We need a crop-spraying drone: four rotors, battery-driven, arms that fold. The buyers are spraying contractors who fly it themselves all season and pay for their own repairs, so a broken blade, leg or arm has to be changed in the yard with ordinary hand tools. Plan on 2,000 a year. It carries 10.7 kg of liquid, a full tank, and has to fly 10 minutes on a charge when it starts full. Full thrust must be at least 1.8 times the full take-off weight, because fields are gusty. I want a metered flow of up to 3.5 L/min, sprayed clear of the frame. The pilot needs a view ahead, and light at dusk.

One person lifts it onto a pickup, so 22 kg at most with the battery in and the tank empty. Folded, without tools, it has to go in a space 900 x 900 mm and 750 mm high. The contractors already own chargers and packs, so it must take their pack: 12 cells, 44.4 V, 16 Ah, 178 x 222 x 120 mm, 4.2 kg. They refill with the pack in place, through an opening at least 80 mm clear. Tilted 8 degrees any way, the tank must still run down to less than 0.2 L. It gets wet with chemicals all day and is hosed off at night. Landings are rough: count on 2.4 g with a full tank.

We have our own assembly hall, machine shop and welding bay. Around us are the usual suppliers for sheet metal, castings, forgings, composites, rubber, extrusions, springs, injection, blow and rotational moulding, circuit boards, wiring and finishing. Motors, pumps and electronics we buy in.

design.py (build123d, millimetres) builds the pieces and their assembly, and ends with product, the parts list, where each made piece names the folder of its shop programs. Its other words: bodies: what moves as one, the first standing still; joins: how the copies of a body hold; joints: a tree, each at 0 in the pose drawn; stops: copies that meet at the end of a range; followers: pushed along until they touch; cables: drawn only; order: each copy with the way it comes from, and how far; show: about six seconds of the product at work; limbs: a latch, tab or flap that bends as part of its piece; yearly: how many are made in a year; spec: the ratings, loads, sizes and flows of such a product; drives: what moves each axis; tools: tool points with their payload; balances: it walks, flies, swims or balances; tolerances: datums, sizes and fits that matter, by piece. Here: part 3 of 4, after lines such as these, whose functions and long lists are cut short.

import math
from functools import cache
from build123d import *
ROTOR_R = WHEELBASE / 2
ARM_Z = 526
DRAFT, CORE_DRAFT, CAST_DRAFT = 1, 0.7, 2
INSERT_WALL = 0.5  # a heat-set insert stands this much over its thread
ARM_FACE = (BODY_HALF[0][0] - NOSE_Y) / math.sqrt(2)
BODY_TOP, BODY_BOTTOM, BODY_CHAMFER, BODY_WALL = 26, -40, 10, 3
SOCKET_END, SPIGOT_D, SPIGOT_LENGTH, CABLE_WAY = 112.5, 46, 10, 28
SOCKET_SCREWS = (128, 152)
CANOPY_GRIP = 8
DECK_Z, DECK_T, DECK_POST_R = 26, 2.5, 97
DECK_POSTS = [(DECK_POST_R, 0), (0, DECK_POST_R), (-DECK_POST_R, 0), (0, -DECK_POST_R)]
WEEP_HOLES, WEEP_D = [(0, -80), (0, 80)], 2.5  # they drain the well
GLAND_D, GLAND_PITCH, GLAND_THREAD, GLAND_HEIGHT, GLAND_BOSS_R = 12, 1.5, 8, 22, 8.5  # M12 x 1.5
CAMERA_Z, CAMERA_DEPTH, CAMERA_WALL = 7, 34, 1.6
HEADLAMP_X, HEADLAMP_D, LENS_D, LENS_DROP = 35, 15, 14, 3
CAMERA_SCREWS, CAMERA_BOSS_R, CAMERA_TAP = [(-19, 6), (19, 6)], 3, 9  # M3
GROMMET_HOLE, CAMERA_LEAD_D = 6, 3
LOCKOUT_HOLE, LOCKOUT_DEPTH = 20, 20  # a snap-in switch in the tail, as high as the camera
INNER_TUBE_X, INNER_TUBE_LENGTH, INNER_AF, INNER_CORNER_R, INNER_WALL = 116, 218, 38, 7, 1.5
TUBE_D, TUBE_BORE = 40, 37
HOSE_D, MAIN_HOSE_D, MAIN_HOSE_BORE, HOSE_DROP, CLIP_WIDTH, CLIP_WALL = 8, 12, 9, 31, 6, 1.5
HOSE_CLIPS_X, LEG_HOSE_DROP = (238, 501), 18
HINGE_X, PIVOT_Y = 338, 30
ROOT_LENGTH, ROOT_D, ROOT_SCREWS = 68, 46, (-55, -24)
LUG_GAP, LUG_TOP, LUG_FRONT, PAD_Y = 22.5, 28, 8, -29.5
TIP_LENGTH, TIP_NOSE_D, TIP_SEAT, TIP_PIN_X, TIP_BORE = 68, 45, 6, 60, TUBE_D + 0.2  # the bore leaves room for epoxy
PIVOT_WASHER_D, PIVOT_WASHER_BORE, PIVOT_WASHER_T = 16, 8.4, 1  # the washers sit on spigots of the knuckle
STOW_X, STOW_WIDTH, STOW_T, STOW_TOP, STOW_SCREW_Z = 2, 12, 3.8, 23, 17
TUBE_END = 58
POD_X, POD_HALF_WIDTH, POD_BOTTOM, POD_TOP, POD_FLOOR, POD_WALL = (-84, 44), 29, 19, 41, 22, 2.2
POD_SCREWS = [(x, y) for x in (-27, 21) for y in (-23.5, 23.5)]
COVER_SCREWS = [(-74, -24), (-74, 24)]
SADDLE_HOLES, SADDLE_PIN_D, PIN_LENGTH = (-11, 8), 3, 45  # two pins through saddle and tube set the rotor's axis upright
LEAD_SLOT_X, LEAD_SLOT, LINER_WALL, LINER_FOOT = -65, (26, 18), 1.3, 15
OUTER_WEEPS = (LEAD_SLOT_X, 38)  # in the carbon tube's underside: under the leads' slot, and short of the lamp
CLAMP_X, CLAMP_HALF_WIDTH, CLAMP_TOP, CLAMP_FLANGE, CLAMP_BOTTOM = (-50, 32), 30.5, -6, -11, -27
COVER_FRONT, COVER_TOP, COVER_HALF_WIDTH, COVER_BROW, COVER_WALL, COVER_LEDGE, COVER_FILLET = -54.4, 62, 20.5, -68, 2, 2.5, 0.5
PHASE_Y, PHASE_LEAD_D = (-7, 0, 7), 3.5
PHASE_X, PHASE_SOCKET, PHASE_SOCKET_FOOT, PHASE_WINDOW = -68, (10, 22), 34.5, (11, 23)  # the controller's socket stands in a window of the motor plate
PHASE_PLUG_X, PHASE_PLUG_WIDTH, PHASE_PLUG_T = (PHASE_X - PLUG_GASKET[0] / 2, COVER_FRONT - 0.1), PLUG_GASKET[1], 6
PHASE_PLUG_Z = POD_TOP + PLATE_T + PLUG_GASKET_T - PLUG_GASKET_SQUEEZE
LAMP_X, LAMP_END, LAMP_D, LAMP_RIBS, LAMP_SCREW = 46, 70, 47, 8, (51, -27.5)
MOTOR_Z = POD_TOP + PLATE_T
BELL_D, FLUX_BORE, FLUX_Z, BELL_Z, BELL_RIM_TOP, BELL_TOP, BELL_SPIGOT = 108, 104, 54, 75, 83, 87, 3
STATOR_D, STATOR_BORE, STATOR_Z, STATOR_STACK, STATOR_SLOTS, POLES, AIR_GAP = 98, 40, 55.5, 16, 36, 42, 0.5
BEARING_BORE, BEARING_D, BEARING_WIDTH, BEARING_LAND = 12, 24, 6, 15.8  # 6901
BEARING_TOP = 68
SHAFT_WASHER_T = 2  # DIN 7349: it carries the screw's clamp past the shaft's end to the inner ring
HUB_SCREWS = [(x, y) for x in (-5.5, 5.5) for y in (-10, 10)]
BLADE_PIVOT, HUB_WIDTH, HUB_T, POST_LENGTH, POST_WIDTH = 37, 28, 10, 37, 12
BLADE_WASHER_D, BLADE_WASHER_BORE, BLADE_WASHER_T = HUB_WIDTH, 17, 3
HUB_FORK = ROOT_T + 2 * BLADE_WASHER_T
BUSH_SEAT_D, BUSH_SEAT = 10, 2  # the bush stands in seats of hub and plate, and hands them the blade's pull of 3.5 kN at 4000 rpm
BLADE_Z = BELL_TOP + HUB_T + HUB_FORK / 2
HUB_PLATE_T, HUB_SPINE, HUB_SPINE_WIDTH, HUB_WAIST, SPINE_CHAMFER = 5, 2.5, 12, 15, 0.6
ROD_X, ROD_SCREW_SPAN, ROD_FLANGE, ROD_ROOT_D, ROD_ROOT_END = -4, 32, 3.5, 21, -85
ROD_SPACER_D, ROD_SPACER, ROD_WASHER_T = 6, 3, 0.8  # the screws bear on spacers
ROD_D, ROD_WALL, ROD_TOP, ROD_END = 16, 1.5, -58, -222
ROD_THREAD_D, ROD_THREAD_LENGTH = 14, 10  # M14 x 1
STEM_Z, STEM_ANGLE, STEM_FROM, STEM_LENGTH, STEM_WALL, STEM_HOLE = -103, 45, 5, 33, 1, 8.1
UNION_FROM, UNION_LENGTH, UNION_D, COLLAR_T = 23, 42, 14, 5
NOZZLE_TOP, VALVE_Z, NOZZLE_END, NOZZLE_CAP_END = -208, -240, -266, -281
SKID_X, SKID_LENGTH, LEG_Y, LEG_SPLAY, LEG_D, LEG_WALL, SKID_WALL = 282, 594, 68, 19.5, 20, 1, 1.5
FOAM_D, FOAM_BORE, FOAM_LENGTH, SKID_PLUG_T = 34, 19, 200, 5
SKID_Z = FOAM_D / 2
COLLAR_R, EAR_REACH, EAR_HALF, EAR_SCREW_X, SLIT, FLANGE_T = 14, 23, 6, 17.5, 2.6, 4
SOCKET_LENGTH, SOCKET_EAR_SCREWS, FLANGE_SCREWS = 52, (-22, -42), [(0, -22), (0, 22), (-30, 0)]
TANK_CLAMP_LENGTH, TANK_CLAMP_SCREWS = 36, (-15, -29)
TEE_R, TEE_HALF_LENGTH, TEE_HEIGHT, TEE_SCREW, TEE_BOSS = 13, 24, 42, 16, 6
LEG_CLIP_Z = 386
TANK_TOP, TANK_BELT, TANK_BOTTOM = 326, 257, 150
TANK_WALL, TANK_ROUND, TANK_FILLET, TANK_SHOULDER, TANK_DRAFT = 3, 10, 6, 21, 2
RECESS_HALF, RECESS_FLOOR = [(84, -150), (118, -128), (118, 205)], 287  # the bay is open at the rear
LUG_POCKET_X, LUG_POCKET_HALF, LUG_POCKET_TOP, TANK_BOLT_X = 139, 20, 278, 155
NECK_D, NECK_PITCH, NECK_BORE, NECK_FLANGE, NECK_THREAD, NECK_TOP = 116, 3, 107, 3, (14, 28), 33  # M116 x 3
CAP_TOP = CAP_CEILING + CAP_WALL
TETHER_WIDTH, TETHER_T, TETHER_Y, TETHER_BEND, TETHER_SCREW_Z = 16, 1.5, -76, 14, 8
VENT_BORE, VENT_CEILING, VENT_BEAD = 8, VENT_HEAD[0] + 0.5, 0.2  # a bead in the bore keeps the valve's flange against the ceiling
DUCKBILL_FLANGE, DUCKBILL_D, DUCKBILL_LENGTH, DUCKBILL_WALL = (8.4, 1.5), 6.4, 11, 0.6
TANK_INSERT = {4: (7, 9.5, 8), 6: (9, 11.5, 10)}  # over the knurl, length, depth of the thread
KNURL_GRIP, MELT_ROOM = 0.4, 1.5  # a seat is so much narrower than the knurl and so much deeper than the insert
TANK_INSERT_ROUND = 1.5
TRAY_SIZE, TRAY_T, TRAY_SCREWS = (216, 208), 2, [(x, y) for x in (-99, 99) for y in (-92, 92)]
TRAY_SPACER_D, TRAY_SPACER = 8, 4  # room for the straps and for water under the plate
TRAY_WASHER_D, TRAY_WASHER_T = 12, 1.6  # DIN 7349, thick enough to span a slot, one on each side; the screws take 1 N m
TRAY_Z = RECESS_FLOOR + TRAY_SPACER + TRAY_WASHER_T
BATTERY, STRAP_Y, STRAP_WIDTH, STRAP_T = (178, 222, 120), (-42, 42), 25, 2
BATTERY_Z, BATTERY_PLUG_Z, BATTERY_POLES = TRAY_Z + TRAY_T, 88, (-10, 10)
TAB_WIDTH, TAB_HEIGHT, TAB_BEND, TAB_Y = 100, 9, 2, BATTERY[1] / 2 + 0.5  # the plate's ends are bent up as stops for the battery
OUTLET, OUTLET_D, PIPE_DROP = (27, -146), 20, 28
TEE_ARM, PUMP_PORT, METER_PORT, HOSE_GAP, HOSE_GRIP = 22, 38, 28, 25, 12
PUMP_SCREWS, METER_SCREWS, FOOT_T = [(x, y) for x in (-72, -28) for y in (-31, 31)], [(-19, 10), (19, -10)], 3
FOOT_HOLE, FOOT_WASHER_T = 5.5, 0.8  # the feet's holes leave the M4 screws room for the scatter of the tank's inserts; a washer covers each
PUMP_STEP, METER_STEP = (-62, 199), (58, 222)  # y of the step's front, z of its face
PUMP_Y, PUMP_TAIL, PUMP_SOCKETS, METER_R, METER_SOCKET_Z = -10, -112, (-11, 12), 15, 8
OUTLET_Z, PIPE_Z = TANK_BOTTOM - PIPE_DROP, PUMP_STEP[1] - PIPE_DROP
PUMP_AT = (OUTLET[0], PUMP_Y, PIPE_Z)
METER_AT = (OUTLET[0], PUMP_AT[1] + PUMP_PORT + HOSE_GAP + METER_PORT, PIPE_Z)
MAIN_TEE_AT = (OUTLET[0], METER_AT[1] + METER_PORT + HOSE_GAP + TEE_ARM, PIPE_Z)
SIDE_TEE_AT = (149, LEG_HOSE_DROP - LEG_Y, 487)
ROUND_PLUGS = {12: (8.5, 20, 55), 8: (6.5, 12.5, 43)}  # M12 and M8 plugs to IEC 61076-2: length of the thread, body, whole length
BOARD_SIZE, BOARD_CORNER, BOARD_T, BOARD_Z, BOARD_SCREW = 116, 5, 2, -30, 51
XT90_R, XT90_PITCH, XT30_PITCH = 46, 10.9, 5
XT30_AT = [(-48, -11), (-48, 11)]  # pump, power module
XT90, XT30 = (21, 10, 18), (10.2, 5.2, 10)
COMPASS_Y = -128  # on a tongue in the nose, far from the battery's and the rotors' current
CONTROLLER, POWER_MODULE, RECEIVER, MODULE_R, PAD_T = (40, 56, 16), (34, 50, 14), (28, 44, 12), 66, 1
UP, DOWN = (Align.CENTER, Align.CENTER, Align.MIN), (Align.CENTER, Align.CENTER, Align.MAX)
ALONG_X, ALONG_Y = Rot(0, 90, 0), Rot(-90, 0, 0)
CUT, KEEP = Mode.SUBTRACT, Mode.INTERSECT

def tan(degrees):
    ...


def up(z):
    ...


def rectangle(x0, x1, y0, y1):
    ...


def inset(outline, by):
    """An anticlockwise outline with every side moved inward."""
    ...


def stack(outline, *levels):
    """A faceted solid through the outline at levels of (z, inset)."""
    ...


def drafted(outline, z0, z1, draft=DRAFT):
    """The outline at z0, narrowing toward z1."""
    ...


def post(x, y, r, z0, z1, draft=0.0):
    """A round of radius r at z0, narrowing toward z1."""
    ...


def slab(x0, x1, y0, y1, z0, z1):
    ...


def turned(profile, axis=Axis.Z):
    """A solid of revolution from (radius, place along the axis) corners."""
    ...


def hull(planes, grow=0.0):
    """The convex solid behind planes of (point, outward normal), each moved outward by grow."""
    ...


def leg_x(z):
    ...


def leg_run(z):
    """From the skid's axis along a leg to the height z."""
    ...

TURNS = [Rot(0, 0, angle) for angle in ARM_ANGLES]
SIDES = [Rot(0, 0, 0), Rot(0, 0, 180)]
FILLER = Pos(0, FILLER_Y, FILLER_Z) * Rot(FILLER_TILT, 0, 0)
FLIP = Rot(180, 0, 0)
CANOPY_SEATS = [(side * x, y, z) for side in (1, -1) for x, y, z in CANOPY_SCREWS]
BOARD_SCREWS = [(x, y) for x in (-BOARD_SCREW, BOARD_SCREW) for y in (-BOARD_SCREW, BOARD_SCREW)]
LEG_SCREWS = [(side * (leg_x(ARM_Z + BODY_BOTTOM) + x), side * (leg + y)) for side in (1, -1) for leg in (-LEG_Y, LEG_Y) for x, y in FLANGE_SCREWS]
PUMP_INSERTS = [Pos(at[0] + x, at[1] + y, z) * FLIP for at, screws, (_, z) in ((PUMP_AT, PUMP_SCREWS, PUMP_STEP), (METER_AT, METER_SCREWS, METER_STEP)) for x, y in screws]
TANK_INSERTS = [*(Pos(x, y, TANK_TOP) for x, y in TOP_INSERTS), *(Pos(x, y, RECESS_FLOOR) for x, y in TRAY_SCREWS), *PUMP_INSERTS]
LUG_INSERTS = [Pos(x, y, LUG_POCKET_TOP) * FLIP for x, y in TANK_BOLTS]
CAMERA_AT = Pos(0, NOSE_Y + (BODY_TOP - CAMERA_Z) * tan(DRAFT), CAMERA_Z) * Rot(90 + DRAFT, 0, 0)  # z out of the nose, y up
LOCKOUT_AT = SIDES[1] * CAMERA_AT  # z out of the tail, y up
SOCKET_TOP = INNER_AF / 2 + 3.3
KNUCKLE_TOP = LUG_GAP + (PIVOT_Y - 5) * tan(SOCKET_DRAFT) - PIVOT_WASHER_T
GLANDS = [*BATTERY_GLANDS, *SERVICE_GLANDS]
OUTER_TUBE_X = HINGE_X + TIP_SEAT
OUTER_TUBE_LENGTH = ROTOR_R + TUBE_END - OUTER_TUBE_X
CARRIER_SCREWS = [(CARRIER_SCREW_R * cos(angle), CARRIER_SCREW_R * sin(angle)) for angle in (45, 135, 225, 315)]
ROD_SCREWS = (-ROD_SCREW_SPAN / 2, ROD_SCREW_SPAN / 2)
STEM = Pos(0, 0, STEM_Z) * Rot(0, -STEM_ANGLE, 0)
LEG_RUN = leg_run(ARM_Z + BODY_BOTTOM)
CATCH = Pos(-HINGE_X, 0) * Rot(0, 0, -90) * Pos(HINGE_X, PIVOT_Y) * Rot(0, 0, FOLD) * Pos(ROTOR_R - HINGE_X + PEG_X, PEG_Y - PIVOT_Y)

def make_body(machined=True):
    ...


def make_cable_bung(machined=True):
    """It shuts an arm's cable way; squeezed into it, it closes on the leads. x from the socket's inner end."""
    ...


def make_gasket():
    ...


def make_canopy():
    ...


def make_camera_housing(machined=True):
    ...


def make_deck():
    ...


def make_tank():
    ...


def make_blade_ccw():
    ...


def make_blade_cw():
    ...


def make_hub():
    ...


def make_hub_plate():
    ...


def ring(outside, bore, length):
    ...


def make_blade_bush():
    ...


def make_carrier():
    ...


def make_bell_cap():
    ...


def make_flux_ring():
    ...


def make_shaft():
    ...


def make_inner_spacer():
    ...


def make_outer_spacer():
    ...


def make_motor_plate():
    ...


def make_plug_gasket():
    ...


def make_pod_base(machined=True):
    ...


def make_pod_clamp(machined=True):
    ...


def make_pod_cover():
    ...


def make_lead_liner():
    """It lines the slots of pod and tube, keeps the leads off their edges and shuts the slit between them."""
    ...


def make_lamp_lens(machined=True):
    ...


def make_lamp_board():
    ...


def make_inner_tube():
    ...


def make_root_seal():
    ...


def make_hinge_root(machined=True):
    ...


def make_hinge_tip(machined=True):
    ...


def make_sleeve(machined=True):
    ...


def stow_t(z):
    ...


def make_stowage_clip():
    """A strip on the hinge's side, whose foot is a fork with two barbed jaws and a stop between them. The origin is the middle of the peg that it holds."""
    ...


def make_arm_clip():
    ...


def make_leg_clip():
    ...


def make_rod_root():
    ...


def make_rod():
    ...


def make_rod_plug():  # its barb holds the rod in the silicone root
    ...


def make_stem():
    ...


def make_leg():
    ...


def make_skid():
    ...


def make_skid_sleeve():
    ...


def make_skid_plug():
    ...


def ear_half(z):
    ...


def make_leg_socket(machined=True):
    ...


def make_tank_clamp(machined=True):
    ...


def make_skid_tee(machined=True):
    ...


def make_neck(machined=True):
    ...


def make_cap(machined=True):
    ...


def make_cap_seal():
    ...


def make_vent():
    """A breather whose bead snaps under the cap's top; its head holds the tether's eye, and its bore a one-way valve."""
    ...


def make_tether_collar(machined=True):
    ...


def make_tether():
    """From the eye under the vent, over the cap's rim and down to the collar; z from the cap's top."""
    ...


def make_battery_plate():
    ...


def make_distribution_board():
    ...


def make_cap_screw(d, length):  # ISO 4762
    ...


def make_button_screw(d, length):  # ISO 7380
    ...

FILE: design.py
def make_tapping_screw(length):  # 2.9, pan head
    with BuildPart() as part:
        add(turned([(0, -length), (0.3, -length), (1.45, 2.3 - length), (1.45, 0), (2.75, 0), (2.75, 1.4), (1.8, 2.4), (0, 2.4)]))
        add([slab(-1.3, 1.3, -0.3, 0.3, 1.1, 3), slab(-0.3, 0.3, -1.3, 1.3, 1.1, 3)], mode=CUT)
    return part.part


def make_lock_nut(d):  # ISO 10511
    flats, hexagon, height = {3: (5.5, 2.4, 4), 5: (8, 4.7, 6.2)}[d]
    with BuildPart() as nut:
        with BuildSketch():
            RegularPolygon(flats / 2, 6, major_radius=False)
        extrude(amount=hexagon)
        add(post(0, 0, 0.47 * flats, hexagon, height, 15))
        Cylinder(d / 2, height, align=UP, mode=CUT)
    return nut.part


def make_insert(d, length):
    with BuildPart() as insert:
        Cylinder(d / 2 + INSERT_WALL, length, align=DOWN)
        Cylinder(d / 2, length, align=DOWN, mode=CUT)
    return insert.part


def make_tank_insert(d):
    """Its face lies on z = 0."""
    outside, length, depth = TANK_INSERT[d]
    with BuildPart() as insert:
        Cylinder((outside - KNURL_GRIP) / 2, length, align=DOWN)
        fillet(insert.edges().sort_by(Axis.Z)[0], TANK_INSERT_ROUND)
        Cylinder(d / 2, depth, align=DOWN, mode=CUT)
    return insert.part


def make_clinch_nut():
    with BuildPart() as nut:
        add(turned([(2, -0.9), (2.7, -0.9), (2.7, 0), (3.95, 0), (3.95, 2), (2, 2)]))
    return nut.part


def make_grooved_pin(d):  # ISO 8740
    with BuildPart() as pin:
        Cylinder(d / 2, PIN_LENGTH)
        chamfer(pin.edges().filter_by(GeomType.CIRCLE), d / 10)
        with PolarLocations(d / 2, 3):
            Box(0.6, 0.3, PIN_LENGTH - 3, mode=CUT)
    return pin.part


def make_gland():
    """Its hexagon lies on z = 0."""
    r = GLAND_D / 2
    with BuildPart() as gland:
        add(turned([(0, -GLAND_THREAD), (r, -GLAND_THREAD), (r, 5.5), (8.4, 5.5), (8.35, 16), (7.95, 17.1), (r, GLAND_HEIGHT), (0, GLAND_HEIGHT)]))
        with BuildSketch():
            RegularPolygon(7.5, 6, major_radius=False)
        extrude(amount=3.5)
        Cylinder(3.3, 2 * GLAND_HEIGHT, mode=CUT)
    return gland.part


def make_grommet():
    """Its lip lies on z = 0."""
    hole, bore, lip, panel = GROMMET_HOLE / 2, CAMERA_LEAD_D / 2 + 0.05, 1, BODY_WALL
    with BuildPart() as grommet:
        add(turned([(bore, lip), (hole + lip / 2, lip), (hole + lip, 0), (hole, 0), (hole, -panel), (hole + 0.7, -panel), (hole - 0.5, -panel - 1.5 * lip), (bore, -panel - 1.5 * lip)]))
    return grommet.part


def make_lockout_switch():
    """A round rocker. Its lip lies on z = 0, and its bead snaps behind the wall."""
    r, panel = LOCKOUT_HOLE / 2, BODY_WALL
    with BuildPart() as switch:
        add(turned([(0, -LOCKOUT_DEPTH), (r - 1, -LOCKOUT_DEPTH), (r - 1, -panel - 3), (r + 0.4, -panel - 0.7), (r + 0.4, -panel - 0.1), (r, -panel - 0.1),
                    (r, 0), (r + 1.5, 0), (r + 1.5, 1.5), (0, 1.5)]))
        add(drafted(rectangle(-4, 4, -7, 7), 1, 5, 10))
    return switch.part


def make_outer_tube():
    with BuildPart() as tube:
        add(ALONG_X * ring(TUBE_D, TUBE_BORE, OUTER_TUBE_LENGTH))
        add([post(TIP_PIN_X - TIP_SEAT, 0, 2, -TUBE_D, TUBE_D), *(ALONG_Y * post(OUTER_TUBE_LENGTH - TUBE_END + x, 0, SADDLE_PIN_D / 2, -TUBE_D, TUBE_D) for x in SADDLE_HOLES)], mode=CUT)
        with BuildSketch():
            with Locations((OUTER_TUBE_LENGTH - TUBE_END + LEAD_SLOT_X, 0)):
                SlotOverall(*LEAD_SLOT)
        extrude(amount=TUBE_D, mode=CUT)
        add([post(OUTER_TUBE_LENGTH - TUBE_END + x, 0, WEEP_D / 2, 0, -TUBE_D) for x in OUTER_WEEPS], mode=CUT)
    return tube.part


def make_stator():
    r = STATOR_D / 2
    with BuildPart() as stator:
        with BuildSketch(Plane.XY.offset(STATOR_Z)):
            Circle(r - 13)
            Circle(r - 17, mode=CUT)
            Circle(STATOR_BORE / 2 + 3)
            with PolarLocations(28, 6):
                Rectangle(12, 4)
            with PolarLocations(r - 7.1, STATOR_SLOTS):
                Rectangle(14, 3)
            with PolarLocations(r - 0.9, STATOR_SLOTS):
                Rectangle(1.5, 6.6)
            Circle(STATOR_BORE / 2, mode=CUT)
        extrude(amount=STATOR_STACK)
        with BuildSketch(Plane.XY.offset(STATOR_Z - 3)):  # the coils
            with PolarLocations(r - 7.3, STATOR_SLOTS):
                Rectangle(10, 5.8)
        extrude(amount=STATOR_STACK + 6)
    return stator.part


def make_magnet_ring():
    with BuildPart() as magnets:
        with BuildSketch(Plane.XY.offset(STATOR_Z - 0.5)):
            Circle(FLUX_BORE / 2 - 0.04)
            Circle(STATOR_D / 2 + AIR_GAP, mode=CUT)
            with PolarLocations(STATOR_D / 2 + 1, POLES):
                Rectangle(2.4, 1, mode=CUT)
        extrude(amount=STATOR_STACK + 1)
    return magnets.part


def make_speed_controller():
    back, half, foot = PHASE_X - PHASE_SOCKET[0] / 2, PHASE_SOCKET[1] / 2, PHASE_SOCKET_FOOT
    with BuildPart() as unit:
        add([slab(-44, 38, -14, 14, POD_FLOOR, POD_FLOOR + 4), slab(-46, 38, -17, 17, POD_FLOOR + 4, POD_FLOOR + 10)])
        add([slab(x, x + 9, y - 5, y + 5, POD_FLOOR + 10, POD_FLOOR + 12) for x in range(-32, 30, 11) for y in (-8, 8)])
        add([ALONG_X * post(-POD_FLOOR - 7, y, 4, -68, -45) for y in (-13, 13)])
        add([slab(back, -40, -half, half, foot - 2, foot), slab(-46, -40, -half, half, POD_FLOOR + 9, foot)])
        with BuildSketch(Plane.XY.offset(foot)), Locations((PHASE_X, 0)):
            RectangleRounded(*PHASE_SOCKET, 1)
        extrude(amount=PHASE_PLUG_Z - foot)
        add([post(PHASE_X, y, 2, PHASE_PLUG_Z, foot + 1) for y in PHASE_Y], mode=CUT)
    return unit.part


def make_phase_plug():
    """Three 4 mm bullets under a flat housing."""
    with BuildPart() as plug:
        add(slab(*PHASE_PLUG_X, -PHASE_PLUG_WIDTH / 2, PHASE_PLUG_WIDTH / 2, PHASE_PLUG_Z, PHASE_PLUG_Z + PHASE_PLUG_T))
        add([post(PHASE_X, y, 2.02, PHASE_PLUG_Z, PHASE_SOCKET_FOOT + 2) for y in PHASE_Y])
    return plug.part


def make_union():
    with BuildPart() as union:
        r, bore, end = UNION_D / 2, HOSE_D / 2 - 0.05, UNION_LENGTH - COLLAR_T
        add(turned([(bore, COLLAR_T), (r, COLLAR_T), (r, 16), (r - 1, 18), (r - 1, UNION_LENGTH - 18), (r, UNION_LENGTH - 16), (r, end), (bore, end),
                    (bore, UNION_LENGTH - 15), (bore - 1, UNION_LENGTH - 15), (bore - 1, 15), (bore, 15)]))
    return union.part


def make_release_collar():
    return ring(UNION_D - 0.5, HOSE_D + 0.1, COLLAR_T)


def hose_tee(stem):
    """Branches along x, the stem along -y."""
    with BuildPart() as tee:
        add([ALONG_X * post(0, 0, UNION_D / 2, -TEE_ARM, TEE_ARM), ALONG_Y * post(0, 0, stem / 2 + 2.8, 0, -TEE_ARM)])
        add([ALONG_X * post(0, 0, HOSE_D / 2, -TEE_ARM, TEE_ARM), ALONG_Y * post(0, 0, stem / 2 - 1.2, 0, -TEE_ARM),
             ALONG_Y * post(0, 0, stem / 2, HOSE_GRIP - TEE_ARM, -TEE_ARM)], mode=CUT)
    return tee.part


def make_side_tee():
    return hose_tee(HOSE_D)


def make_main_tee():
    return hose_tee(MAIN_HOSE_D)


def make_nozzle_body():
    with BuildPart() as body:
        add(turned([(0, NOZZLE_TOP), (10.5, NOZZLE_TOP), (10.5, NOZZLE_TOP - 4), (9.5, NOZZLE_TOP - 5), (9.5, ROD_END), (11.5, ROD_END - 1), (11.5, ROD_END - 6), (8.5, ROD_END - 7),
                    (8.5, VALVE_Z - 12), (10, VALVE_Z - 13), (10, VALVE_Z - 16), (9, VALVE_Z - 17), (9, NOZZLE_END), (0, NOZZLE_END)]))
        add([ALONG_X * post(-VALVE_Z, 0, 8, 0, -14), ALONG_X * post(-VALVE_Z, 0, 11, -13, -26)])
        add(post(0, 0, ROD_D / 2 + 0.1, NOZZLE_TOP, ROD_END), mode=CUT)
        add(post(0, 0, ROD_THREAD_D / 2, ROD_END, ROD_END + ROD_THREAD_LENGTH))
        add([post(0, 0, 3, NOZZLE_TOP, NOZZLE_END), ALONG_X * post(-VALVE_Z, 0, 2.5, 0, -24)], mode=CUT)
    return body.part

def make_valve_knob():
    with BuildPart() as knob:
        add(turned([(11, -18), (13, -18), (13, -31), (9.5, -33), (9, -44), (7, -46), (0, -46), (0, -26), (11, -26)], Axis.X))
        add([Rot(45 * k, 0, 0) * slab(-30, -18, -1.5, 1.5, 12, 14.5) for k in range(8)])
    return knob.part


def make_nozzle_cap():
    top = NOZZLE_END + 7
    with BuildPart() as cap:
        add(turned([(9, top), (13.5, top), (13.5, top - 12), (12, top - 14), (11.5, NOZZLE_CAP_END), (6, NOZZLE_CAP_END), (6, NOZZLE_END - 3), (9, NOZZLE_END - 3)]))
        add([ALONG_X * stack([(-top + 2, side * 12), (-top + 5, side * 20), (-NOZZLE_CAP_END - 4, side * 20), (-NOZZLE_CAP_END - 2, side * 11)][::-side], (-1.5, 0), (1.5, 0)) for side in (-1, 1)])
    return cap.part


def make_nozzle_tip():
    with BuildPart() as tip:
        add(turned([(3, NOZZLE_END), (8.9, NOZZLE_END), (8.9, NOZZLE_END - 3), (5.9, NOZZLE_END - 3), (5.9, NOZZLE_CAP_END), (4, NOZZLE_CAP_END - 3), (0.6, NOZZLE_CAP_END - 3),
                    (0.6, NOZZLE_CAP_END), (3, NOZZLE_CAP_END + 3)]))
        add(slab(-0.5, 0.5, -6, 6, NOZZLE_CAP_END - 4, NOZZLE_CAP_END - 1), mode=CUT)
    return tip.part


def hose_sockets(*mouths):
    """Push-in sockets for the main hose, at these places along y."""
    return [ALONG_Y * post(0, 0, MAIN_HOSE_D / 2, y, y - math.copysign(HOSE_GRIP, y)) for y in mouths]


def make_outlet():
    """z from the hose's axis: strainer inside the tank, sealing flange and elbow outside."""
    r, floor = OUTLET_D / 2, PIPE_DROP
    with BuildPart() as outlet:
        add(turned([(0, floor + 26), (r - 1, floor + 26), (r, floor + TANK_WALL), (r, floor), (16, floor), (16, floor - 6), (9, floor - 8), (9, -6), (5, -16), (0, -16)]))
        add(ALONG_Y * post(0, 0, 8.5, 0, TEE_ARM))
        add([post(0, 0, 5.5, floor + 23, -5.5), ALONG_Y * post(0, 0, 4.5, 0, TEE_ARM), *hose_sockets(TEE_ARM),
             *(Rot(0, 0, angle) * slab(-12, 12, -1, 1, floor + TANK_WALL + 0.5, floor + 22) for angle in (0, 60, 120))], mode=CUT)
    return outlet.part


def make_duckbill():
    """It hangs from z = 0. Its lips, drawn shut, part to let air into the tank; the liquid presses them together."""
    (flange_d, flange_t), r, wall, length = DUCKBILL_FLANGE, DUCKBILL_D / 2, DUCKBILL_WALL, DUCKBILL_LENGTH
    with BuildPart() as valve:
        add([post(0, 0, flange_d / 2, 0, -flange_t), post(0, 0, r, 0, -length)])
        add(hull([((side * wall, 0, -length), (side * 2, 0, -1)) for side in (-1, 1)]), mode=KEEP)
        add(post(0, 0, r - wall, 0, -length) & hull([((0, 0, wall - length), (side * 2, 0, -1)) for side in (-1, 1)]), mode=CUT)
    return valve.part


def plug_stub(d, face, y, z):
    """The threaded stub for a round plug, on a face that looks toward -x."""
    return ALONG_X * post(-z, y, d / 2, face + 1, face - ROUND_PLUGS[d][0])


def make_round_plug(d):
    """Its mouth lies on z = 0; the lead leaves along z."""
    depth, body, length = ROUND_PLUGS[d]
    r = body / 2
    with BuildPart() as plug:
        add(turned([(d / 2, 0), (r, 0), (r, depth + 5), (r - 1, depth + 6), (r - 1, length - 8), (d / 2 - 1, length), (0, length), (0, depth), (d / 2, depth)]))
    return plug.part


def make_pump():
    foot = PUMP_STEP[1] - PIPE_Z
    with BuildPart() as pump:
        add([slab(-18, 18, -24, 24, -22, 22), ALONG_X * post(0, 0, 22, -17, PUMP_TAIL), slab(-80, -20, -37, 37, foot - FOOT_T, foot), slab(-78, -22, -9, 9, 18, foot - 1),
             ALONG_Y * post(0, 0, 8.5, -PUMP_PORT, PUMP_PORT), *(plug_stub(d, PUMP_TAIL, y, 0) for d, y in zip(ROUND_PLUGS, PUMP_SOCKETS))])
        add([ALONG_X * post(0, 0, 17.5, -50, -96), ALONG_X * post(0, 0, 3.05, -20, -99), ALONG_Y * post(0, 0, 4.5, -PUMP_PORT, PUMP_PORT), *hose_sockets(-PUMP_PORT, PUMP_PORT),
             *(post(x, y, FOOT_HOLE / 2, 20, foot) for x, y in PUMP_SCREWS)], mode=CUT)
    return pump.part


def make_pump_rotor():
    with BuildPart() as rotor:
        add([ALONG_X * post(0, 0, 17, -50.1, -95.9), ALONG_X * post(0, 0, 3, -21, -98)])
    return rotor.part


def make_flow_meter():
    foot = METER_STEP[1] - PIPE_Z
    with BuildPart() as meter:
        add([post(0, 0, METER_R, -12, 20), slab(-12, 12, -4, 4, 19, foot - 1), slab(-24, 24, -15, 15, foot - FOOT_T, foot), ALONG_Y * post(0, 0, 8.5, -METER_PORT, METER_PORT),
             plug_stub(8, -METER_R, 0, METER_SOCKET_Z)])
        add([ALONG_Y * post(0, 0, 4.5, -METER_PORT, METER_PORT), *hose_sockets(-METER_PORT, METER_PORT), *(post(x, y, FOOT_HOLE / 2, 20, foot) for x, y in METER_SCREWS)], mode=CUT)
    return meter.part


def make_main_hose():
    return ring(MAIN_HOSE_D, MAIN_HOSE_BORE, HOSE_GAP + 2 * HOSE_GRIP)


def make_suction_hose():
    """From the outlet in two bends up to the pump."""
    low, high, ahead = Vector(OUTLET[0], OUTLET[1] + TEE_ARM, OUTLET_Z), Vector(PUMP_AT) - (0, PUMP_PORT, 0), Vector(0, 1, 0)
    with BuildPart() as hose:
        with BuildLine() as path:
            Line(low - ahead * HOSE_GRIP, low)
            rise = TangentArc(low, (low + high) / 2, tangent=ahead)
            TangentArc(rise @ 1, high, tangent=rise % 1)
            Line(high, high + ahead * HOSE_GRIP)
        with BuildSketch(Plane(origin=low - ahead * HOSE_GRIP, z_dir=ahead)):
            Circle(MAIN_HOSE_D / 2)
            Circle(MAIN_HOSE_BORE / 2, mode=CUT)
        sweep(path=path.wire())
    return hose.part


def make_riser(side):
    """From the main tee round the tank's flank and up behind a front leg."""
    (tee_x, tee_y, _), (top_x, y, top_z) = MAIN_TEE_AT, SIDE_TEE_AT
    start, mouth = Vector(tee_x + side * (TEE_ARM - HOSE_GRIP), tee_y, PIPE_Z), Vector(side * top_x, y, top_z - TEE_ARM - COLLAR_T)
    low, high = (Vector(side * leg_x(z), y, z) for z in (TANK_BELT - 20, LEG_CLIP_Z + 10))
    across, up_leg, upward = Vector(side, 0, 0), (high - low).normalized(), Vector(0, 0, 1)
    with BuildPart() as riser:
        with BuildLine() as path:
            Line(start, start + across * 20)
            Bezier(start + across * 20, start + across * 130, low - up_leg * 120, low)
            Line(low, high)
            Bezier(high, high + up_leg * 18, mouth - upward * 25, mouth)
            Line(mouth, mouth + upward * (HOSE_GRIP + COLLAR_T))
        with BuildSketch(Plane(origin=start, z_dir=across)):
            Circle(HOSE_D / 2)
            Circle(HOSE_D / 2 - 1.25, mode=CUT)
        sweep(path=path.wire())
    return riser.part


def make_battery():
    (x, y), height = (side / 2 for side in BATTERY[:2]), BATTERY[2]
    with BuildPart() as battery:
        Box(*BATTERY, align=UP)
        fillet(battery.edges().filter_by(Axis.Z) + battery.edges().group_by(Axis.Z)[-1], 6)
        fillet(battery.edges().group_by(Axis.Z)[0], TAB_BEND)
        with BuildSketch(Plane.XZ.offset(y)):  # the end cap's band and the ribs of the case
            with Locations((-x + 20, height / 2 - 2)):
                Rectangle(28, height - 10)
            with Locations((-4, height / 2 + 8)):
                Rectangle(2.5, 84)
                with Locations((0, 10), (0, 32)):
                    Rectangle(100, 2)
                for lean in (-38, 38):
                    Rectangle(118, 2, rotation=lean)
            with Locations((x - 10, height / 2 - 2)):
                Rectangle(5, height - 10)
        extrude(amount=2)
        add([*(slab(x - 1, x + 12, side * 66 - 6, side * 66 + 6, 38, height - 8) for side in (-1, 1)), slab(x + 4, x + 14, -72, 72, 36, 46)])  # the handle
        add(slab(-15, 15, y - 10, y, BATTERY_PLUG_Z - 7, BATTERY_PLUG_Z + 7), mode=CUT)
    return battery.part


def make_battery_plug():
    with BuildPart() as plug:
        add([slab(-15.03, 15.03, -10, 0, -7, 7), slab(-18, 18, 0, 26, -9, 9)])
        add([ALONG_Y * post(x, 0, 3.3, -10, 26) for x in BATTERY_POLES], mode=CUT)
    return plug.part


def make_strap():
    width, height = BATTERY[0], BATTERY[2] + TRAY_T
    with BuildPart() as strap:
        for grow, mode in ((STRAP_T, Mode.ADD), (0, CUT)):
            with BuildSketch(Plane.XZ) as loop:
                with Locations((0, height / 2)):
                    Rectangle(width + 2 * grow, height + 2 * grow)
                fillet(loop.vertices().group_by(Axis.Y)[-1], 6 + grow)
            extrude(amount=STRAP_WIDTH / 2, both=True, mode=mode)
    return strap.part


def keyed(length, width):
    """The outline of an XT plug: two corners of one end are cut."""
    x, y, key = length / 2, width / 2, width / 3
    return [(-x, -y), (x - key, -y), (x, key - y), (x, y - key), (x - key, y), (-x, y)]


def make_xt_socket(length, width, height):
    with BuildPart() as socket:
        add(drafted(keyed(length, width), 0, height, 0))
        add(drafted(inset(keyed(length, width), 0.8), height / 2, height, 0), mode=CUT)
    return socket.part


def make_xt_plug(length, width, height):
    with BuildPart() as plug:
        add([drafted(inset(keyed(length, width), 0.76), height / 2, height, 0), drafted(keyed(length, width), height, 1.5 * height, 0)])
    return plug.part


def make_module(size):
    """A cased unit on its adhesive pad, with a row of sockets at each end."""
    width, length, height = size
    with BuildPart() as module:
        Box(width - 6, length - 6, PAD_T, align=UP)
        with BuildSketch(Plane.XY.offset(PAD_T)):
            RectangleRounded(width, length, 3)
        extrude(amount=height)
        chamfer(module.edges().group_by(Axis.Z)[-1], 1)
        with Locations(*[(x, y, PAD_T + height / 2) for x in (-width / 4, width / 4) for y in (-length / 2, length / 2)]):
            Box(width / 3, 6, 5, mode=CUT)
    return module.part


def make_satellite_receiver():
    with BuildPart() as puck:
        add(turned([(0, 0), (22, 0), (22, PAD_T), (25, PAD_T), (25, 9), (20, 14), (0, 15)]))
    return puck.part


def make_camera():
    front = CAMERA_DEPTH - CAMERA_WALL
    with BuildPart() as camera:
        add([slab(-9.5, 9.5, -7, 7, front - 16, front), turned([(0, front), (LENS_D / 2, front), (LENS_D / 2, front + 9), (5.5, front + 9), (5, front + 8), (0, front + 9.5)])])
    return camera.part


def make_headlamp():
    front = CAMERA_DEPTH + 1 - CAMERA_WALL
    with BuildPart() as lamp:
        add(turned([(0, front - 12), (5, front - 12), (9, front - 2), (9, front), (HEADLAMP_D / 2, front), (HEADLAMP_D / 2, front + 2.5), (4, front + 4), (0, front + 4.5)]))
    return lamp.part


# ---------------------------------------------------------------- where everything sits
def each(frames, *places):
    return [frame * place for frame in frames for place in places]


def at_height(points, z):
    return [Pos(x, y, z) for x, y in points]


CRAFT = up(ARM_Z)
ARMS = each([CRAFT], *TURNS)
FOLDS, PODS = each(ARMS, Pos(HINGE_X, 0)), each(ARMS, Pos(ROTOR_R, 0))
CATCHES = each(FOLDS, CATCH)
HUBS = each(PODS, up(BELL_TOP) * Rot(0, 0, 90))
PIVOTS = each(HUBS, *(side * Pos(BLADE_PIVOT, 0) for side in SIDES))
BLADES = each(PIVOTS, up(BLADE_Z - BELL_TOP))
RODS = each(PODS, Pos(ROD_X, 0))
ROD_SEATS, UNIONS = each(RODS, *(Pos(x, 0, CLAMP_BOTTOM) * FLIP for x in ROD_SCREWS)), each(RODS, STEM * up(UNION_FROM))
LEGS = each(SIDES, *(Pos(SKID_X, y, SKID_Z) * Rot(0, -LEG_SPLAY, 0) for y in (-LEG_Y, LEG_Y)))
LEG_TOPS, TANK_CLAMPS = each(LEGS, up(LEG_RUN)), each(LEGS, up(leg_run(LUG_POCKET_TOP)))
SKID_ENDS = each([Pos(x, 0, SKID_Z) for x in (SKID_X, -SKID_X)], *(side * ALONG_Y for side in SIDES))
NOSE, TAIL, DECK, BOARD = CRAFT * CAMERA_AT, CRAFT * LOCKOUT_AT, CRAFT * up(DECK_Z + DECK_T), CRAFT * up(BOARD_Z + BOARD_T)
SIDE_TEES = [Pos(side * SIDE_TEE_AT[0], *SIDE_TEE_AT[1:]) * Rot(0, 0, 90) * Rot(90, 0, 0) for side in (1, -1)]
XT90S, XT30S = each([BOARD], *(turn * Pos(XT90_R, 0) * Rot(0, 0, -90) for turn in TURNS)), each([BOARD], *(Pos(*at) * Rot(0, 0, 90) for at in XT30_AT))
TO_FRONT = Rot(90, 0, 0)

BODY_INSERTS = each([CRAFT], *(Pos(x, y, seat - CANOPY_GRIP) for x, y, seat in CANOPY_SEATS), *at_height(DECK_POSTS, DECK_Z), *at_height(BOARD_SCREWS, BOARD_Z))
LEG_INSERTS = each(at_height(LEG_SCREWS, ARM_Z + BODY_BOTTOM), FLIP)
TUBE_SCREWS = each(ARMS, *(Pos(x, 0, SOCKET_TOP) for x in SOCKET_SCREWS))
HINGE_SCREWS = each(FOLDS, *(Rot(angle, 0, 0) * Pos(x, 0, ROOT_D / 2 + 0.2 * (angle % 180 == 0)) for x in ROOT_SCREWS for angle in (0, 90, 180, 270)))
CLIP_SCREWS = each(FOLDS, *(Pos(STOW_X, PAD_Y - stow_t(z - 2), z) * TO_FRONT for z in (-STOW_SCREW_Z, STOW_SCREW_Z)))
LENS_EAR = Pos(LAMP_SCREW[0], 0, LAMP_SCREW[1])
LENS_SCREWS, LENS_NUTS = each(PODS, LENS_EAR * TO_FRONT * up(4.45)), each(PODS, LENS_EAR * ALONG_Y * up(4.45))
EARS = [(frame * Pos(EAR_SCREW_X, 0, z), ear_half(z + 2)) for frames, heights in ((LEG_TOPS, SOCKET_EAR_SCREWS), (TANK_CLAMPS, TANK_CLAMP_SCREWS)) for frame in frames for z in heights]
BOSSES = each(LEGS, *(Pos(0, y, TEE_SCREW) for y in (-TEE_SCREW, TEE_SCREW)))
CLAMP_SCREWS = [*(ear * ALONG_Y * up(half) for ear, half in EARS), *each(BOSSES, ALONG_X * up(TEE_BOSS))]
CLAMP_NUTS = [*(ear * TO_FRONT * up(half) for ear, half in EARS), *each(BOSSES, ALONG_X * FLIP * up(TEE_BOSS))]
LEG_CLIPS = [LEGS[k] * up(leg_run(LEG_CLIP_Z)) * Location(Plane(origin=(0, 0, 0), x_dir=(0, 0, 1), z_dir=(0, way, 0))) for k, way in ((0, -1), (3, 1))]
CAMERA_SCREWS_AT = each([NOSE], *(Pos(x, y, -BODY_WALL) * FLIP for x, y in CAMERA_SCREWS))
TETHER_SCREW = FILLER * Pos(0, TETHER_Y - TETHER_T, TETHER_SCREW_Z) * TO_FRONT
HOSE_MOUTHS = (PUMP_AT[1] + PUMP_PORT, METER_AT[1] + METER_PORT)
SUPPLY_PLUG, PULSE_PLUG = (Pos(PUMP_AT) * Pos(PUMP_TAIL, y) * ALONG_X * FLIP for y in PUMP_SOCKETS)
METER_PLUG = Pos(METER_AT) * Pos(-METER_R, 0, METER_SOCKET_Z) * ALONG_X * FLIP
BUNG_X = SOCKET_END - BODY_BOTTOM * tan(DRAFT)
BATTERY_PLUG = Pos(0, BATTERY[1] / 2, BATTERY_Z + BATTERY_PLUG_Z)

if __name__ == "__main__":
    def copies(piece, places):
        return [place * piece for place in places]

    m3x8, tapping, large_washer, union_collar = make_button_screw(3, 8), make_tapping_screw(9.5), ring(15, 5.3, 1), make_release_collar()
    assembly = Compound(children=[
        CRAFT * make_body(),  # Body-1
        *copies(make_insert(3, 6), BODY_INSERTS),  # Body insert
        *copies(make_insert(4, 8), LEG_INSERTS),  # Leg insert
        *copies(make_gland(), each(at_height(GLANDS, ARM_Z + BODY_BOTTOM), FLIP)),  # Cable gland
        NOSE * Pos(0, -LENS_DROP) * make_grommet(),  # Camera grommet-1
        TAIL * make_lockout_switch(),  # Lockout switch-1
        *copies(make_cable_bung(), each(ARMS, Pos(BUNG_X, 0))),  # Cable bung
        CRAFT * up(BODY_TOP) * make_gasket(),  # Gasket-1
        CRAFT * make_canopy(),  # Canopy-1
        *copies(make_cap_screw(3, 14), [CRAFT * Pos(*seat) for seat in CANOPY_SEATS]),  # Canopy screw
        NOSE * make_camera_housing(),  # Camera housing-1
        NOSE * Pos(0, -LENS_DROP) * make_camera(),  # Camera-1
        *copies(make_headlamp(), [NOSE * Pos(x, 0) for x in (-HEADLAMP_X, HEADLAMP_X)]),  # Headlamp
        *copies(make_button_screw(3, 10), CAMERA_SCREWS_AT),  # Camera screw
        CRAFT * up(BOARD_Z) * make_distribution_board(),  # Distribution board-1
        *copies(m3x8, each([BOARD], *at_height(BOARD_SCREWS, 0))),  # Board screw
        *copies(make_xt_socket(*XT90), XT90S),  # Arm socket
        *copies(make_xt_plug(*XT90), XT90S),  # Arm plug
        *copies(make_xt_socket(*XT30), XT30S),  # Service socket
        *copies(make_xt_plug(*XT30), XT30S),  # Service plug
        CRAFT * up(DECK_Z) * make_deck(),  # Deck-1
        *copies(m3x8, each([DECK], *at_height(DECK_POSTS, 0))),  # Deck screw
        DECK * make_module(CONTROLLER),  # Flight controller-1
        DECK * Pos(-MODULE_R, 0) * make_module(POWER_MODULE),  # Power module-1
        DECK * Pos(MODULE_R, 0) * make_module(RECEIVER),  # Radio receiver-1
        DECK * Pos(0, COMPASS_Y) * make_satellite_receiver(),  # Satellite receiver-1

        *copies(make_inner_tube(), each(ARMS, Pos(INNER_TUBE_X, 0))),  # Inner tube
        *copies(m3x8, TUBE_SCREWS),  # Tube screw
        *copies(make_root_seal(), each(ARMS, Pos(ARM_FACE, 0))),  # Root seal
        *copies(make_arm_clip(), [arm * Pos(x, 0) for x in HOSE_CLIPS_X for arm in ARMS]),  # Arm clip
        *copies(make_hinge_root(), FOLDS),  # Hinge root
        *copies(m3x8, HINGE_SCREWS),  # Hinge screw
        *copies(make_stowage_clip(), CATCHES),  # Stowage clip
        *copies(tapping, CLIP_SCREWS),  # Clip screw
        *copies(make_cap_screw(5, 65), each(FOLDS, Pos(0, PIVOT_Y, LUG_TOP + 1))),  # Hinge bolt
        *copies(make_lock_nut(5), each(FOLDS, Pos(0, PIVOT_Y, -LUG_TOP - 1) * FLIP)),  # Hinge nut
        *copies(large_washer, each(FOLDS, Pos(0, PIVOT_Y, LUG_TOP), Pos(0, PIVOT_Y, -LUG_TOP) * FLIP)),  # Lug washer
        *copies(ring(PIVOT_WASHER_D, PIVOT_WASHER_BORE, PIVOT_WASHER_T), each(FOLDS, *(Pos(0, PIVOT_Y, z) for z in (KNUCKLE_TOP, -KNUCKLE_TOP - PIVOT_WASHER_T)))),  # Hinge washer
        *copies(make_hinge_tip(), FOLDS),  # Hinge tip
        *copies(make_sleeve(), FOLDS),  # Lock sleeve
        *copies(make_outer_tube(), each(ARMS, Pos(OUTER_TUBE_X, 0))),  # Outer tube
        *copies(make_grooved_pin(4), each(FOLDS, Pos(TIP_PIN_X, 0))),  # Tube pin

        *copies(make_pod_base(), PODS),  # Pod base
        *copies(make_grooved_pin(SADDLE_PIN_D), each(PODS, *(Pos(x, 0) * ALONG_Y for x in SADDLE_HOLES))),  # Saddle pin
        *copies(make_pod_clamp(), PODS),  # Pod clamp
        *copies(make_cap_screw(4, 60), each(PODS, *each(at_height(POD_SCREWS, CLAMP_FLANGE), FLIP))),  # Pod screw
        *copies(make_lead_liner(), PODS),  # Lead liner
        *copies(make_speed_controller(), PODS),  # Speed controller
        *copies(make_plug_gasket(), each(PODS, Pos(PHASE_X, 0, MOTOR_Z))),  # Plug gasket
        *copies(make_phase_plug(), PODS),  # Phase plug
        *copies(make_pod_cover(), PODS),  # Pod cover
        *copies(make_tapping_screw(13), each(PODS, *at_height(COVER_SCREWS, MOTOR_Z + COVER_LEDGE))),  # Cover screw
        *copies(make_lamp_board(), each(PODS, Pos(TUBE_END, 0) * ALONG_X)),  # Lamp board
        *copies(make_lamp_lens(), PODS),  # Lamp lens
        *copies(make_cap_screw(3, 14), LENS_SCREWS),  # Lens screw
        *copies(make_lock_nut(3), LENS_NUTS),  # Lens nut
        *copies(make_motor_plate(), each(PODS, up(POD_TOP))),  # Motor plate
        *copies(make_clinch_nut(), each(PODS, *at_height(POD_SCREWS, MOTOR_Z))),  # Clinch nut
        *copies(make_carrier(), PODS),  # Stator carrier
        *copies(make_button_screw(4, 10), each(PODS, *each(at_height(CARRIER_SCREWS, POD_TOP), FLIP))),  # Carrier screw
        *copies(make_stator(), PODS),  # Stator
        *copies(ring(BEARING_D, BEARING_LAND, BEARING_WIDTH), each(PODS, up(MOTOR_Z), up(BEARING_TOP - BEARING_WIDTH))),  # Bearing outer ring
        *copies(ring(BEARING_LAND, BEARING_BORE, BEARING_WIDTH), each(PODS, up(MOTOR_Z), up(BEARING_TOP - BEARING_WIDTH))),  # Bearing inner ring
        *copies(make_outer_spacer(), each(PODS, up(MOTOR_Z + BEARING_WIDTH))),  # Outer spacer
        *copies(make_inner_spacer(), each(PODS, up(MOTOR_Z + BEARING_WIDTH), up(BEARING_TOP))),  # Inner spacer
        *copies(make_shaft(), PODS),  # Motor shaft
        *copies(ring(15, 5.3, SHAFT_WASHER_T), each(PODS, up(MOTOR_Z - SHAFT_WASHER_T))),  # Shaft washer
        *copies(make_button_screw(5, 10), each(PODS, up(MOTOR_Z - SHAFT_WASHER_T) * FLIP)),  # Shaft screw
        *copies(make_bell_cap(), PODS),  # Bell cap
        *copies(make_flux_ring(), each(PODS, up(FLUX_Z))),  # Flux ring
        *copies(make_magnet_ring(), PODS),  # Magnet ring
        *copies(make_hub(), HUBS),  # Hub
        *copies(make_cap_screw(4, 16), each(HUBS, *at_height(HUB_SCREWS, HUB_T))),  # Hub screw
        *copies(make_blade_bush(), each(PIVOTS, up(HUB_T - BUSH_SEAT))),  # Blade bush
        *copies(ring(BLADE_WASHER_D, BLADE_WASHER_BORE, BLADE_WASHER_T), each(PIVOTS, up(HUB_T), up(HUB_T + HUB_FORK - BLADE_WASHER_T))),  # Blade washer
        *copies(make_blade_ccw(), BLADES[0:2] + BLADES[4:6]),  # Anticlockwise blade
        *copies(make_blade_cw(), BLADES[2:4] + BLADES[6:8]),  # Clockwise blade
        *copies(make_hub_plate(), each(HUBS, up(HUB_T + HUB_FORK))),  # Hub plate
        *copies(make_button_screw(6, 30), each(PIVOTS, up(HUB_T + HUB_FORK + HUB_PLATE_T + HUB_SPINE))),  # Blade bolt

        *copies(make_rod_root(), RODS),  # Rod root
        *copies(ring(ROD_SPACER_D, 3.2, ROD_SPACER), ROD_SEATS),  # Rod spacer
        *copies(ring(9, 3.2, ROD_WASHER_T), each(ROD_SEATS, up(ROD_SPACER))),  # Rod washer
        *copies(make_button_screw(3, 10), each(ROD_SEATS, up(ROD_SPACER + ROD_WASHER_T))),  # Rod screw
        *copies(make_rod(), RODS),  # Nozzle rod
        *copies(make_rod_plug(), each(RODS, up(ROD_TOP))),  # Rod plug
        *copies(make_stem(), each(RODS, STEM * up(STEM_FROM))),  # Rod stem
        *copies(make_union(), UNIONS),  # Union
        *copies(union_collar, each(UNIONS, up(0), up(UNION_LENGTH - COLLAR_T))),  # Union collar
        *copies(make_nozzle_body(), RODS),  # Nozzle body
        *copies(make_valve_knob(), each(RODS, up(VALVE_Z))),  # Valve knob
        *copies(make_nozzle_tip(), RODS),  # Nozzle tip
        *copies(make_nozzle_cap(), RODS),  # Nozzle cap

        *copies(make_leg(), LEGS),  # Leg
        *copies(make_leg_socket(), LEG_TOPS),  # Leg socket
        *copies(make_cap_screw(4, 12), each(LEG_INSERTS, up(FLANGE_T))),  # Socket screw
        *copies(make_tank_clamp(), TANK_CLAMPS),  # Tank clamp
        *copies(make_button_screw(6, 12), each(LUG_INSERTS, up(FLANGE_T))),  # Tank bolt
        *copies(make_leg_clip(), LEG_CLIPS),  # Leg clip
        *copies(make_skid_tee(), LEGS),  # Skid tee
        *copies(make_cap_screw(3, 16), CLAMP_SCREWS),  # Clamp screw
        *copies(make_lock_nut(3), CLAMP_NUTS),  # Clamp nut
        *copies(make_skid(), each(SKID_ENDS[::2], up(-SKID_LENGTH / 2))),  # Skid
        *copies(make_skid_sleeve(), each(SKID_ENDS, up(SKID_LENGTH / 2 - FOAM_LENGTH))),  # Skid sleeve
        *copies(make_skid_plug(), each(SKID_ENDS, up(SKID_LENGTH / 2))),  # Skid plug

        make_tank(),  # Tank-1
        *copies(make_tank_insert(4), TANK_INSERTS),  # Tank insert
        *copies(make_tank_insert(6), LUG_INSERTS),  # Lug insert
        FILLER * make_neck(),  # Filler neck-1
        FILLER * up(NECK_FLANGE) * make_tether_collar(),  # Tether collar-1
        FILLER * up(NECK_TOP) * make_cap_seal(),  # Cap seal-1
        FILLER * make_cap(),  # Filler cap-1
        FILLER * up(CAP_TOP) * make_tether(),  # Tether-1
        FILLER * up(CAP_TOP) * make_vent(),  # Vent-1
        FILLER * up(CAP_TOP + VENT_CEILING) * make_duckbill(),  # Vent valve-1
        TETHER_SCREW * tapping,  # Tether screw-1
        Pos(*OUTLET, OUTLET_Z) * make_outlet(),  # Outlet-1
        make_suction_hose(),  # Suction hose-1
        *copies(make_main_hose(), [Pos(OUTLET[0], y - HOSE_GRIP, PIPE_Z) * ALONG_Y for y in HOSE_MOUTHS]),  # Main hose
        Pos(PUMP_AT) * make_pump(),  # Pump-1
        Pos(PUMP_AT) * make_pump_rotor(),  # Pump rotor-1
        Pos(METER_AT) * make_flow_meter(),  # Flow meter-1
        *copies(ring(9, 4.3, FOOT_WASHER_T), each(PUMP_INSERTS, up(FOOT_T))),  # Pump washer
        *copies(make_button_screw(4, 10), each(PUMP_INSERTS, up(FOOT_T + FOOT_WASHER_T))),  # Pump screw
        SUPPLY_PLUG * make_round_plug(12),  # Pump plug-1
        *copies(make_round_plug(8), (PULSE_PLUG, METER_PLUG)),  # Signal plug
        Pos(MAIN_TEE_AT) * make_main_tee(),  # Main tee-1
        make_riser(1),  # Right riser-1
        make_riser(-1),  # Left riser-1
        *copies(make_side_tee(), SIDE_TEES),  # Side tee
        *copies(union_collar, each(SIDE_TEES, *(way * up(TEE_ARM) for way in (ALONG_X, ALONG_X * FLIP, TO_FRONT)))),  # Tee collar
        *copies(ring(TRAY_SPACER_D, 4.2, TRAY_SPACER), at_height(TRAY_SCREWS, RECESS_FLOOR)),  # Plate spacer
        up(TRAY_Z) * make_battery_plate(),  # Battery plate-1
        *copies(ring(TRAY_WASHER_D, 4.3, TRAY_WASHER_T), at_height(TRAY_SCREWS, TRAY_Z - TRAY_WASHER_T) + at_height(TRAY_SCREWS, BATTERY_Z)),  # Plate washer
        *copies(make_button_screw(4, 16), at_height(TRAY_SCREWS, BATTERY_Z + TRAY_WASHER_T)),  # Plate screw
        up(BATTERY_Z) * make_battery(),  # Battery-1
        *copies(make_strap(), [Pos(0, y, TRAY_Z) for y in STRAP_Y]),  # Battery strap
        BATTERY_PLUG * make_battery_plug(),  # Battery plug-1
    ])


# ---------------------------------------------------------------- product
def spot(frame, *point):
    return [round(v, 2) for v in (frame * Pos(*point)).position]


def heading(frame, *way):
    return [round(v, 4) for v in ((frame * Pos(*way)).position - frame.position).normalized()]


def named(piece, count, first=1):
    return [f"{piece}-{number}" for number in range(first, first + count)]


def on_arm(k, **pieces):
    """The copies on arm k (from 0), given how many of each piece one arm has."""
    return [copy for piece, count in pieces.items() for copy in named(piece.replace("_", " "), count, k * count + 1)]


def blade(number):
    """The copy on pivot number (from 0)."""
    return f"{('Anticlockwise', 'Clockwise')[number // 2 % 2]} blade-{number // 4 * 2 + number % 2 + 1}"


def made(material, finish, **more):
    return {"material": material, "finish": finish, **more}


def bought(name, material, finish, grams, **more):
    return {"bought": name, "material": material, "finish": finish, "grams": grams, **more}

def standard(name, finish="blackened steel"):
    return {"bought": name, "finish": finish}


def thread(male, d, pitch, start, end):
    return {"male": male, "d": d, "pitch": pitch, "from": list(start), "to": list(end)}


def tank_insert(d, pitch, grams):
    outside, length, depth = TANK_INSERT[d]
    return bought(f"heat-set insert M{d}, {length} long, cross-knurled to {outside} for a {outside - KNURL_GRIP:g} hole, closed end, stainless", "stainless steel 304", "steel", grams,
                  threads=[thread(False, d, pitch, (0, 0, 0), (0, 0, -depth))])


def round_plug(d, rating, grams):
    return bought(f"sealed circular cable connector M{d} A, 3 female contacts, wired by hand, {rating}", "nylon and brass", BLACK, grams, threads=[thread(False, d, 1, (0, 0, 0), (0, 0, ROUND_PLUGS[d][0]))])


def stub_thread(d, face, y, z):
    return thread(True, d, 1, (face, y, z), (face - ROUND_PLUGS[d][0], y, z))


NYLON, BLACK, WHITE, BLUE = "PA6-GF30", "#1c1c1e plastic", "#f2f2f4 plastic", "#2a35c8 plastic"
ALUMINIUM, DARK_METAL, SILVER = "aluminium 6061-T6", "#222224 anodised", "#d4d5d8 paint"
FILLER_THREAD = (NECK_D, NECK_PITCH, (0, 0, NECK_THREAD[0]), (0, 0, NECK_THREAD[1]))
ROD_THREAD = (ROD_THREAD_D, 1, (0, 0, ROD_END), (0, 0, ROD_END + ROD_THREAD_LENGTH))
CAP_THREAD = (18, 1.5, (0, 0, NOZZLE_END), (0, 0, NOZZLE_END + 7))
MADE = {
    "Body": made(NYLON, BLACK), **dict.fromkeys(("Gasket", "Plug gasket"), made("foam", "#262628 foam")), "Canopy": made("ASA", WHITE), "Camera housing": made("aluminium A380", "#1c1c1e paint"),
    "Distribution board": made("FR4", "green"), "Deck": made("aluminium 5052-H32", DARK_METAL),
    "Inner tube": made("aluminium 6063-T6", DARK_METAL), **dict.fromkeys(("Root seal", "Arm clip", "Cable bung", "Lead liner"), made("rubber EPDM", "black rubber")),
    **dict.fromkeys(("Hinge root", "Hinge tip", "Lock sleeve", "Stowage clip"), made(NYLON, BLACK)),
    "Pod base": made("aluminium A380", SILVER), "Pod clamp": made("aluminium A380", SILVER), "Pod cover": made("ASA", "#d4d5d8 plastic"),
    "Lamp board": made("FR4", "black"), "Lamp lens": made("PC", "clear"), "Motor plate": made("aluminium 5052-H32", DARK_METAL),
    "Stator carrier": made(ALUMINIUM, DARK_METAL), "Outer spacer": made(ALUMINIUM, "aluminium"), "Inner spacer": made(ALUMINIUM, "aluminium"),
    "Motor shaft": made("stainless steel 420", "steel"), "Bell cap": made(ALUMINIUM, "aluminium"), "Flux ring": made("mild steel S235", "blackened steel"),
    "Hub": made("aluminium 7075-T6", DARK_METAL), "Hub plate": made("aluminium 7075-T6", DARK_METAL), "Blade bush": made("phosphor bronze", "bronze"),
    "Anticlockwise blade": made(NYLON, "#2e2e30 plastic"), "Clockwise blade": made(NYLON, "#2e2e30 plastic"),
    "Rod root": made("silicone", "black rubber"), "Nozzle rod": made(ALUMINIUM, DARK_METAL, threads=[thread(False, *ROD_THREAD)]),
    "Rod plug": made(ALUMINIUM, DARK_METAL), "Rod stem": made(ALUMINIUM, DARK_METAL),
    "Leg": made(ALUMINIUM, DARK_METAL), "Skid": made(ALUMINIUM, DARK_METAL), "Leg socket": made(NYLON, BLACK), "Tank clamp": made(NYLON, BLACK), "Skid tee": made(NYLON, BLACK),
    "Leg clip": made("rubber EPDM", "black rubber"), "Skid sleeve": made("foam", "#262628 foam"), "Skid plug": made("rubber EPDM", "black rubber"),
    "Tank": made("HDPE", "#eeeeee plastic"), "Filler neck": made("HDPE", "#eeeeee plastic", threads=[thread(True, *FILLER_THREAD)]),
    "Filler cap": made("PP", BLACK, threads=[thread(False, *FILLER_THREAD)]), "Cap seal": made("rubber EPDM", "black rubber"), "Vent": made("PP", BLACK),
    "Tether": made("rubber EPDM", "black rubber"), "Tether collar": made("PP", BLACK), "Battery plate": made("aluminium 5052-H32", DARK_METAL),
}
MOTOR = "frameless outrunner motor 9616, 100 rpm/V, 60 V, 35 A rated, 75 A peak"
PUMP = "brushless motor with pulse-controlled driver and diaphragm pump head, up to 60 V, 60 W, surge-proof, 5 L/min, built-in bypass valve that opens at 6 bar, 12 mm push-in ports"
NOZZLE = "spray nozzle with O-ring for a 16 mm rod, anti-drip valve, 110 degree flat fan, 1 L/min at 3 bar"
UNION, SIDE_TEE, HOSE = "push-in union for 8 mm hose", "push-in tee for 8 mm hose", "polyurethane hose 8 x 5.5, 10 bar"
# Every screw in a metal thread, unless it has a locknut, is bought with a locking patch on its thread.
BOUGHT = {
    "Body insert": standard("INSERT M3x6", "brass"), "Leg insert": standard("INSERT M4x8", "brass"), "Clinch nut": standard("CLINCH M4", "zinc steel"),
    "Tank insert": tank_insert(4, 0.7, 2.2), "Lug insert": tank_insert(6, 1, 4), "Cable gland": standard("GLAND M12", BLACK),
    **dict.fromkeys(("Board screw", "Deck screw", "Tube screw"), standard("ISO7380 M3x8")), "Hinge screw": standard("ISO7380 M3x8", "steel"),
    **dict.fromkeys(("Clip screw", "Tether screw"), standard("TAPPING 2.9x9.5")), "Cover screw": standard("TAPPING 2.9x13"),
    **dict.fromkeys(("Canopy screw", "Lens screw"), standard("ISO4762 M3x14")), **dict.fromkeys(("Lens nut", "Clamp nut"), standard("ISO10511 M3")),
    **dict.fromkeys(("Carrier screw", "Pump screw"), standard("ISO7380 M4x10", "steel")), "Pump washer": standard("ISO7089 M4", "steel"),
    **dict.fromkeys(("Bearing outer ring", "Bearing inner ring"), standard("BEARING 6901", "steel")),
    "Hinge bolt": standard("ISO4762 M5x65"), "Hinge nut": standard("ISO7040 M5"),
    "Pod screw": standard("ISO4762 M4x60", "steel"), "Shaft screw": standard("ISO7380 M5x10"), "Hub screw": standard("ISO4762 M4x16", "steel"), "Blade bolt": standard("ISO7380 M6x30", "steel"),
    **dict.fromkeys(("Rod screw", "Camera screw"), standard("ISO7380 M3x10")), "Socket screw": standard("ISO4762 M4x12"), "Tank bolt": standard("ISO7380 M6x12"), "Clamp screw": standard("ISO4762 M3x16"),
    "Plate screw": standard("ISO7380 M4x16"), "Plate washer": bought("heavy washer DIN7349 M4, 12 x 1.6, zinc steel", "mild steel", "zinc steel", 1.2),
    "Shaft washer": bought("heavy washer DIN7349 M5, 15 x 2, 200 HV, zinc steel", "mild steel", "zinc steel", 2.4),
    "Lug washer": bought("large or penny washer ISO7093 M5, 15 x 1, zinc steel", "mild steel", "blackened steel", 1.2),
    "Rod washer": bought("large or penny washer ISO7093 M3, 9 x 0.8, zinc steel", "mild steel", "blackened steel", 0.35),
    "Rod spacer": bought("aluminium round spacer M3 x 3, plain, outside 6", "aluminium", "aluminium", 0.2),
    "Plate spacer": bought("aluminium round spacer M4 x 4, plain, outside 8", "aluminium", "aluminium", 0.4),
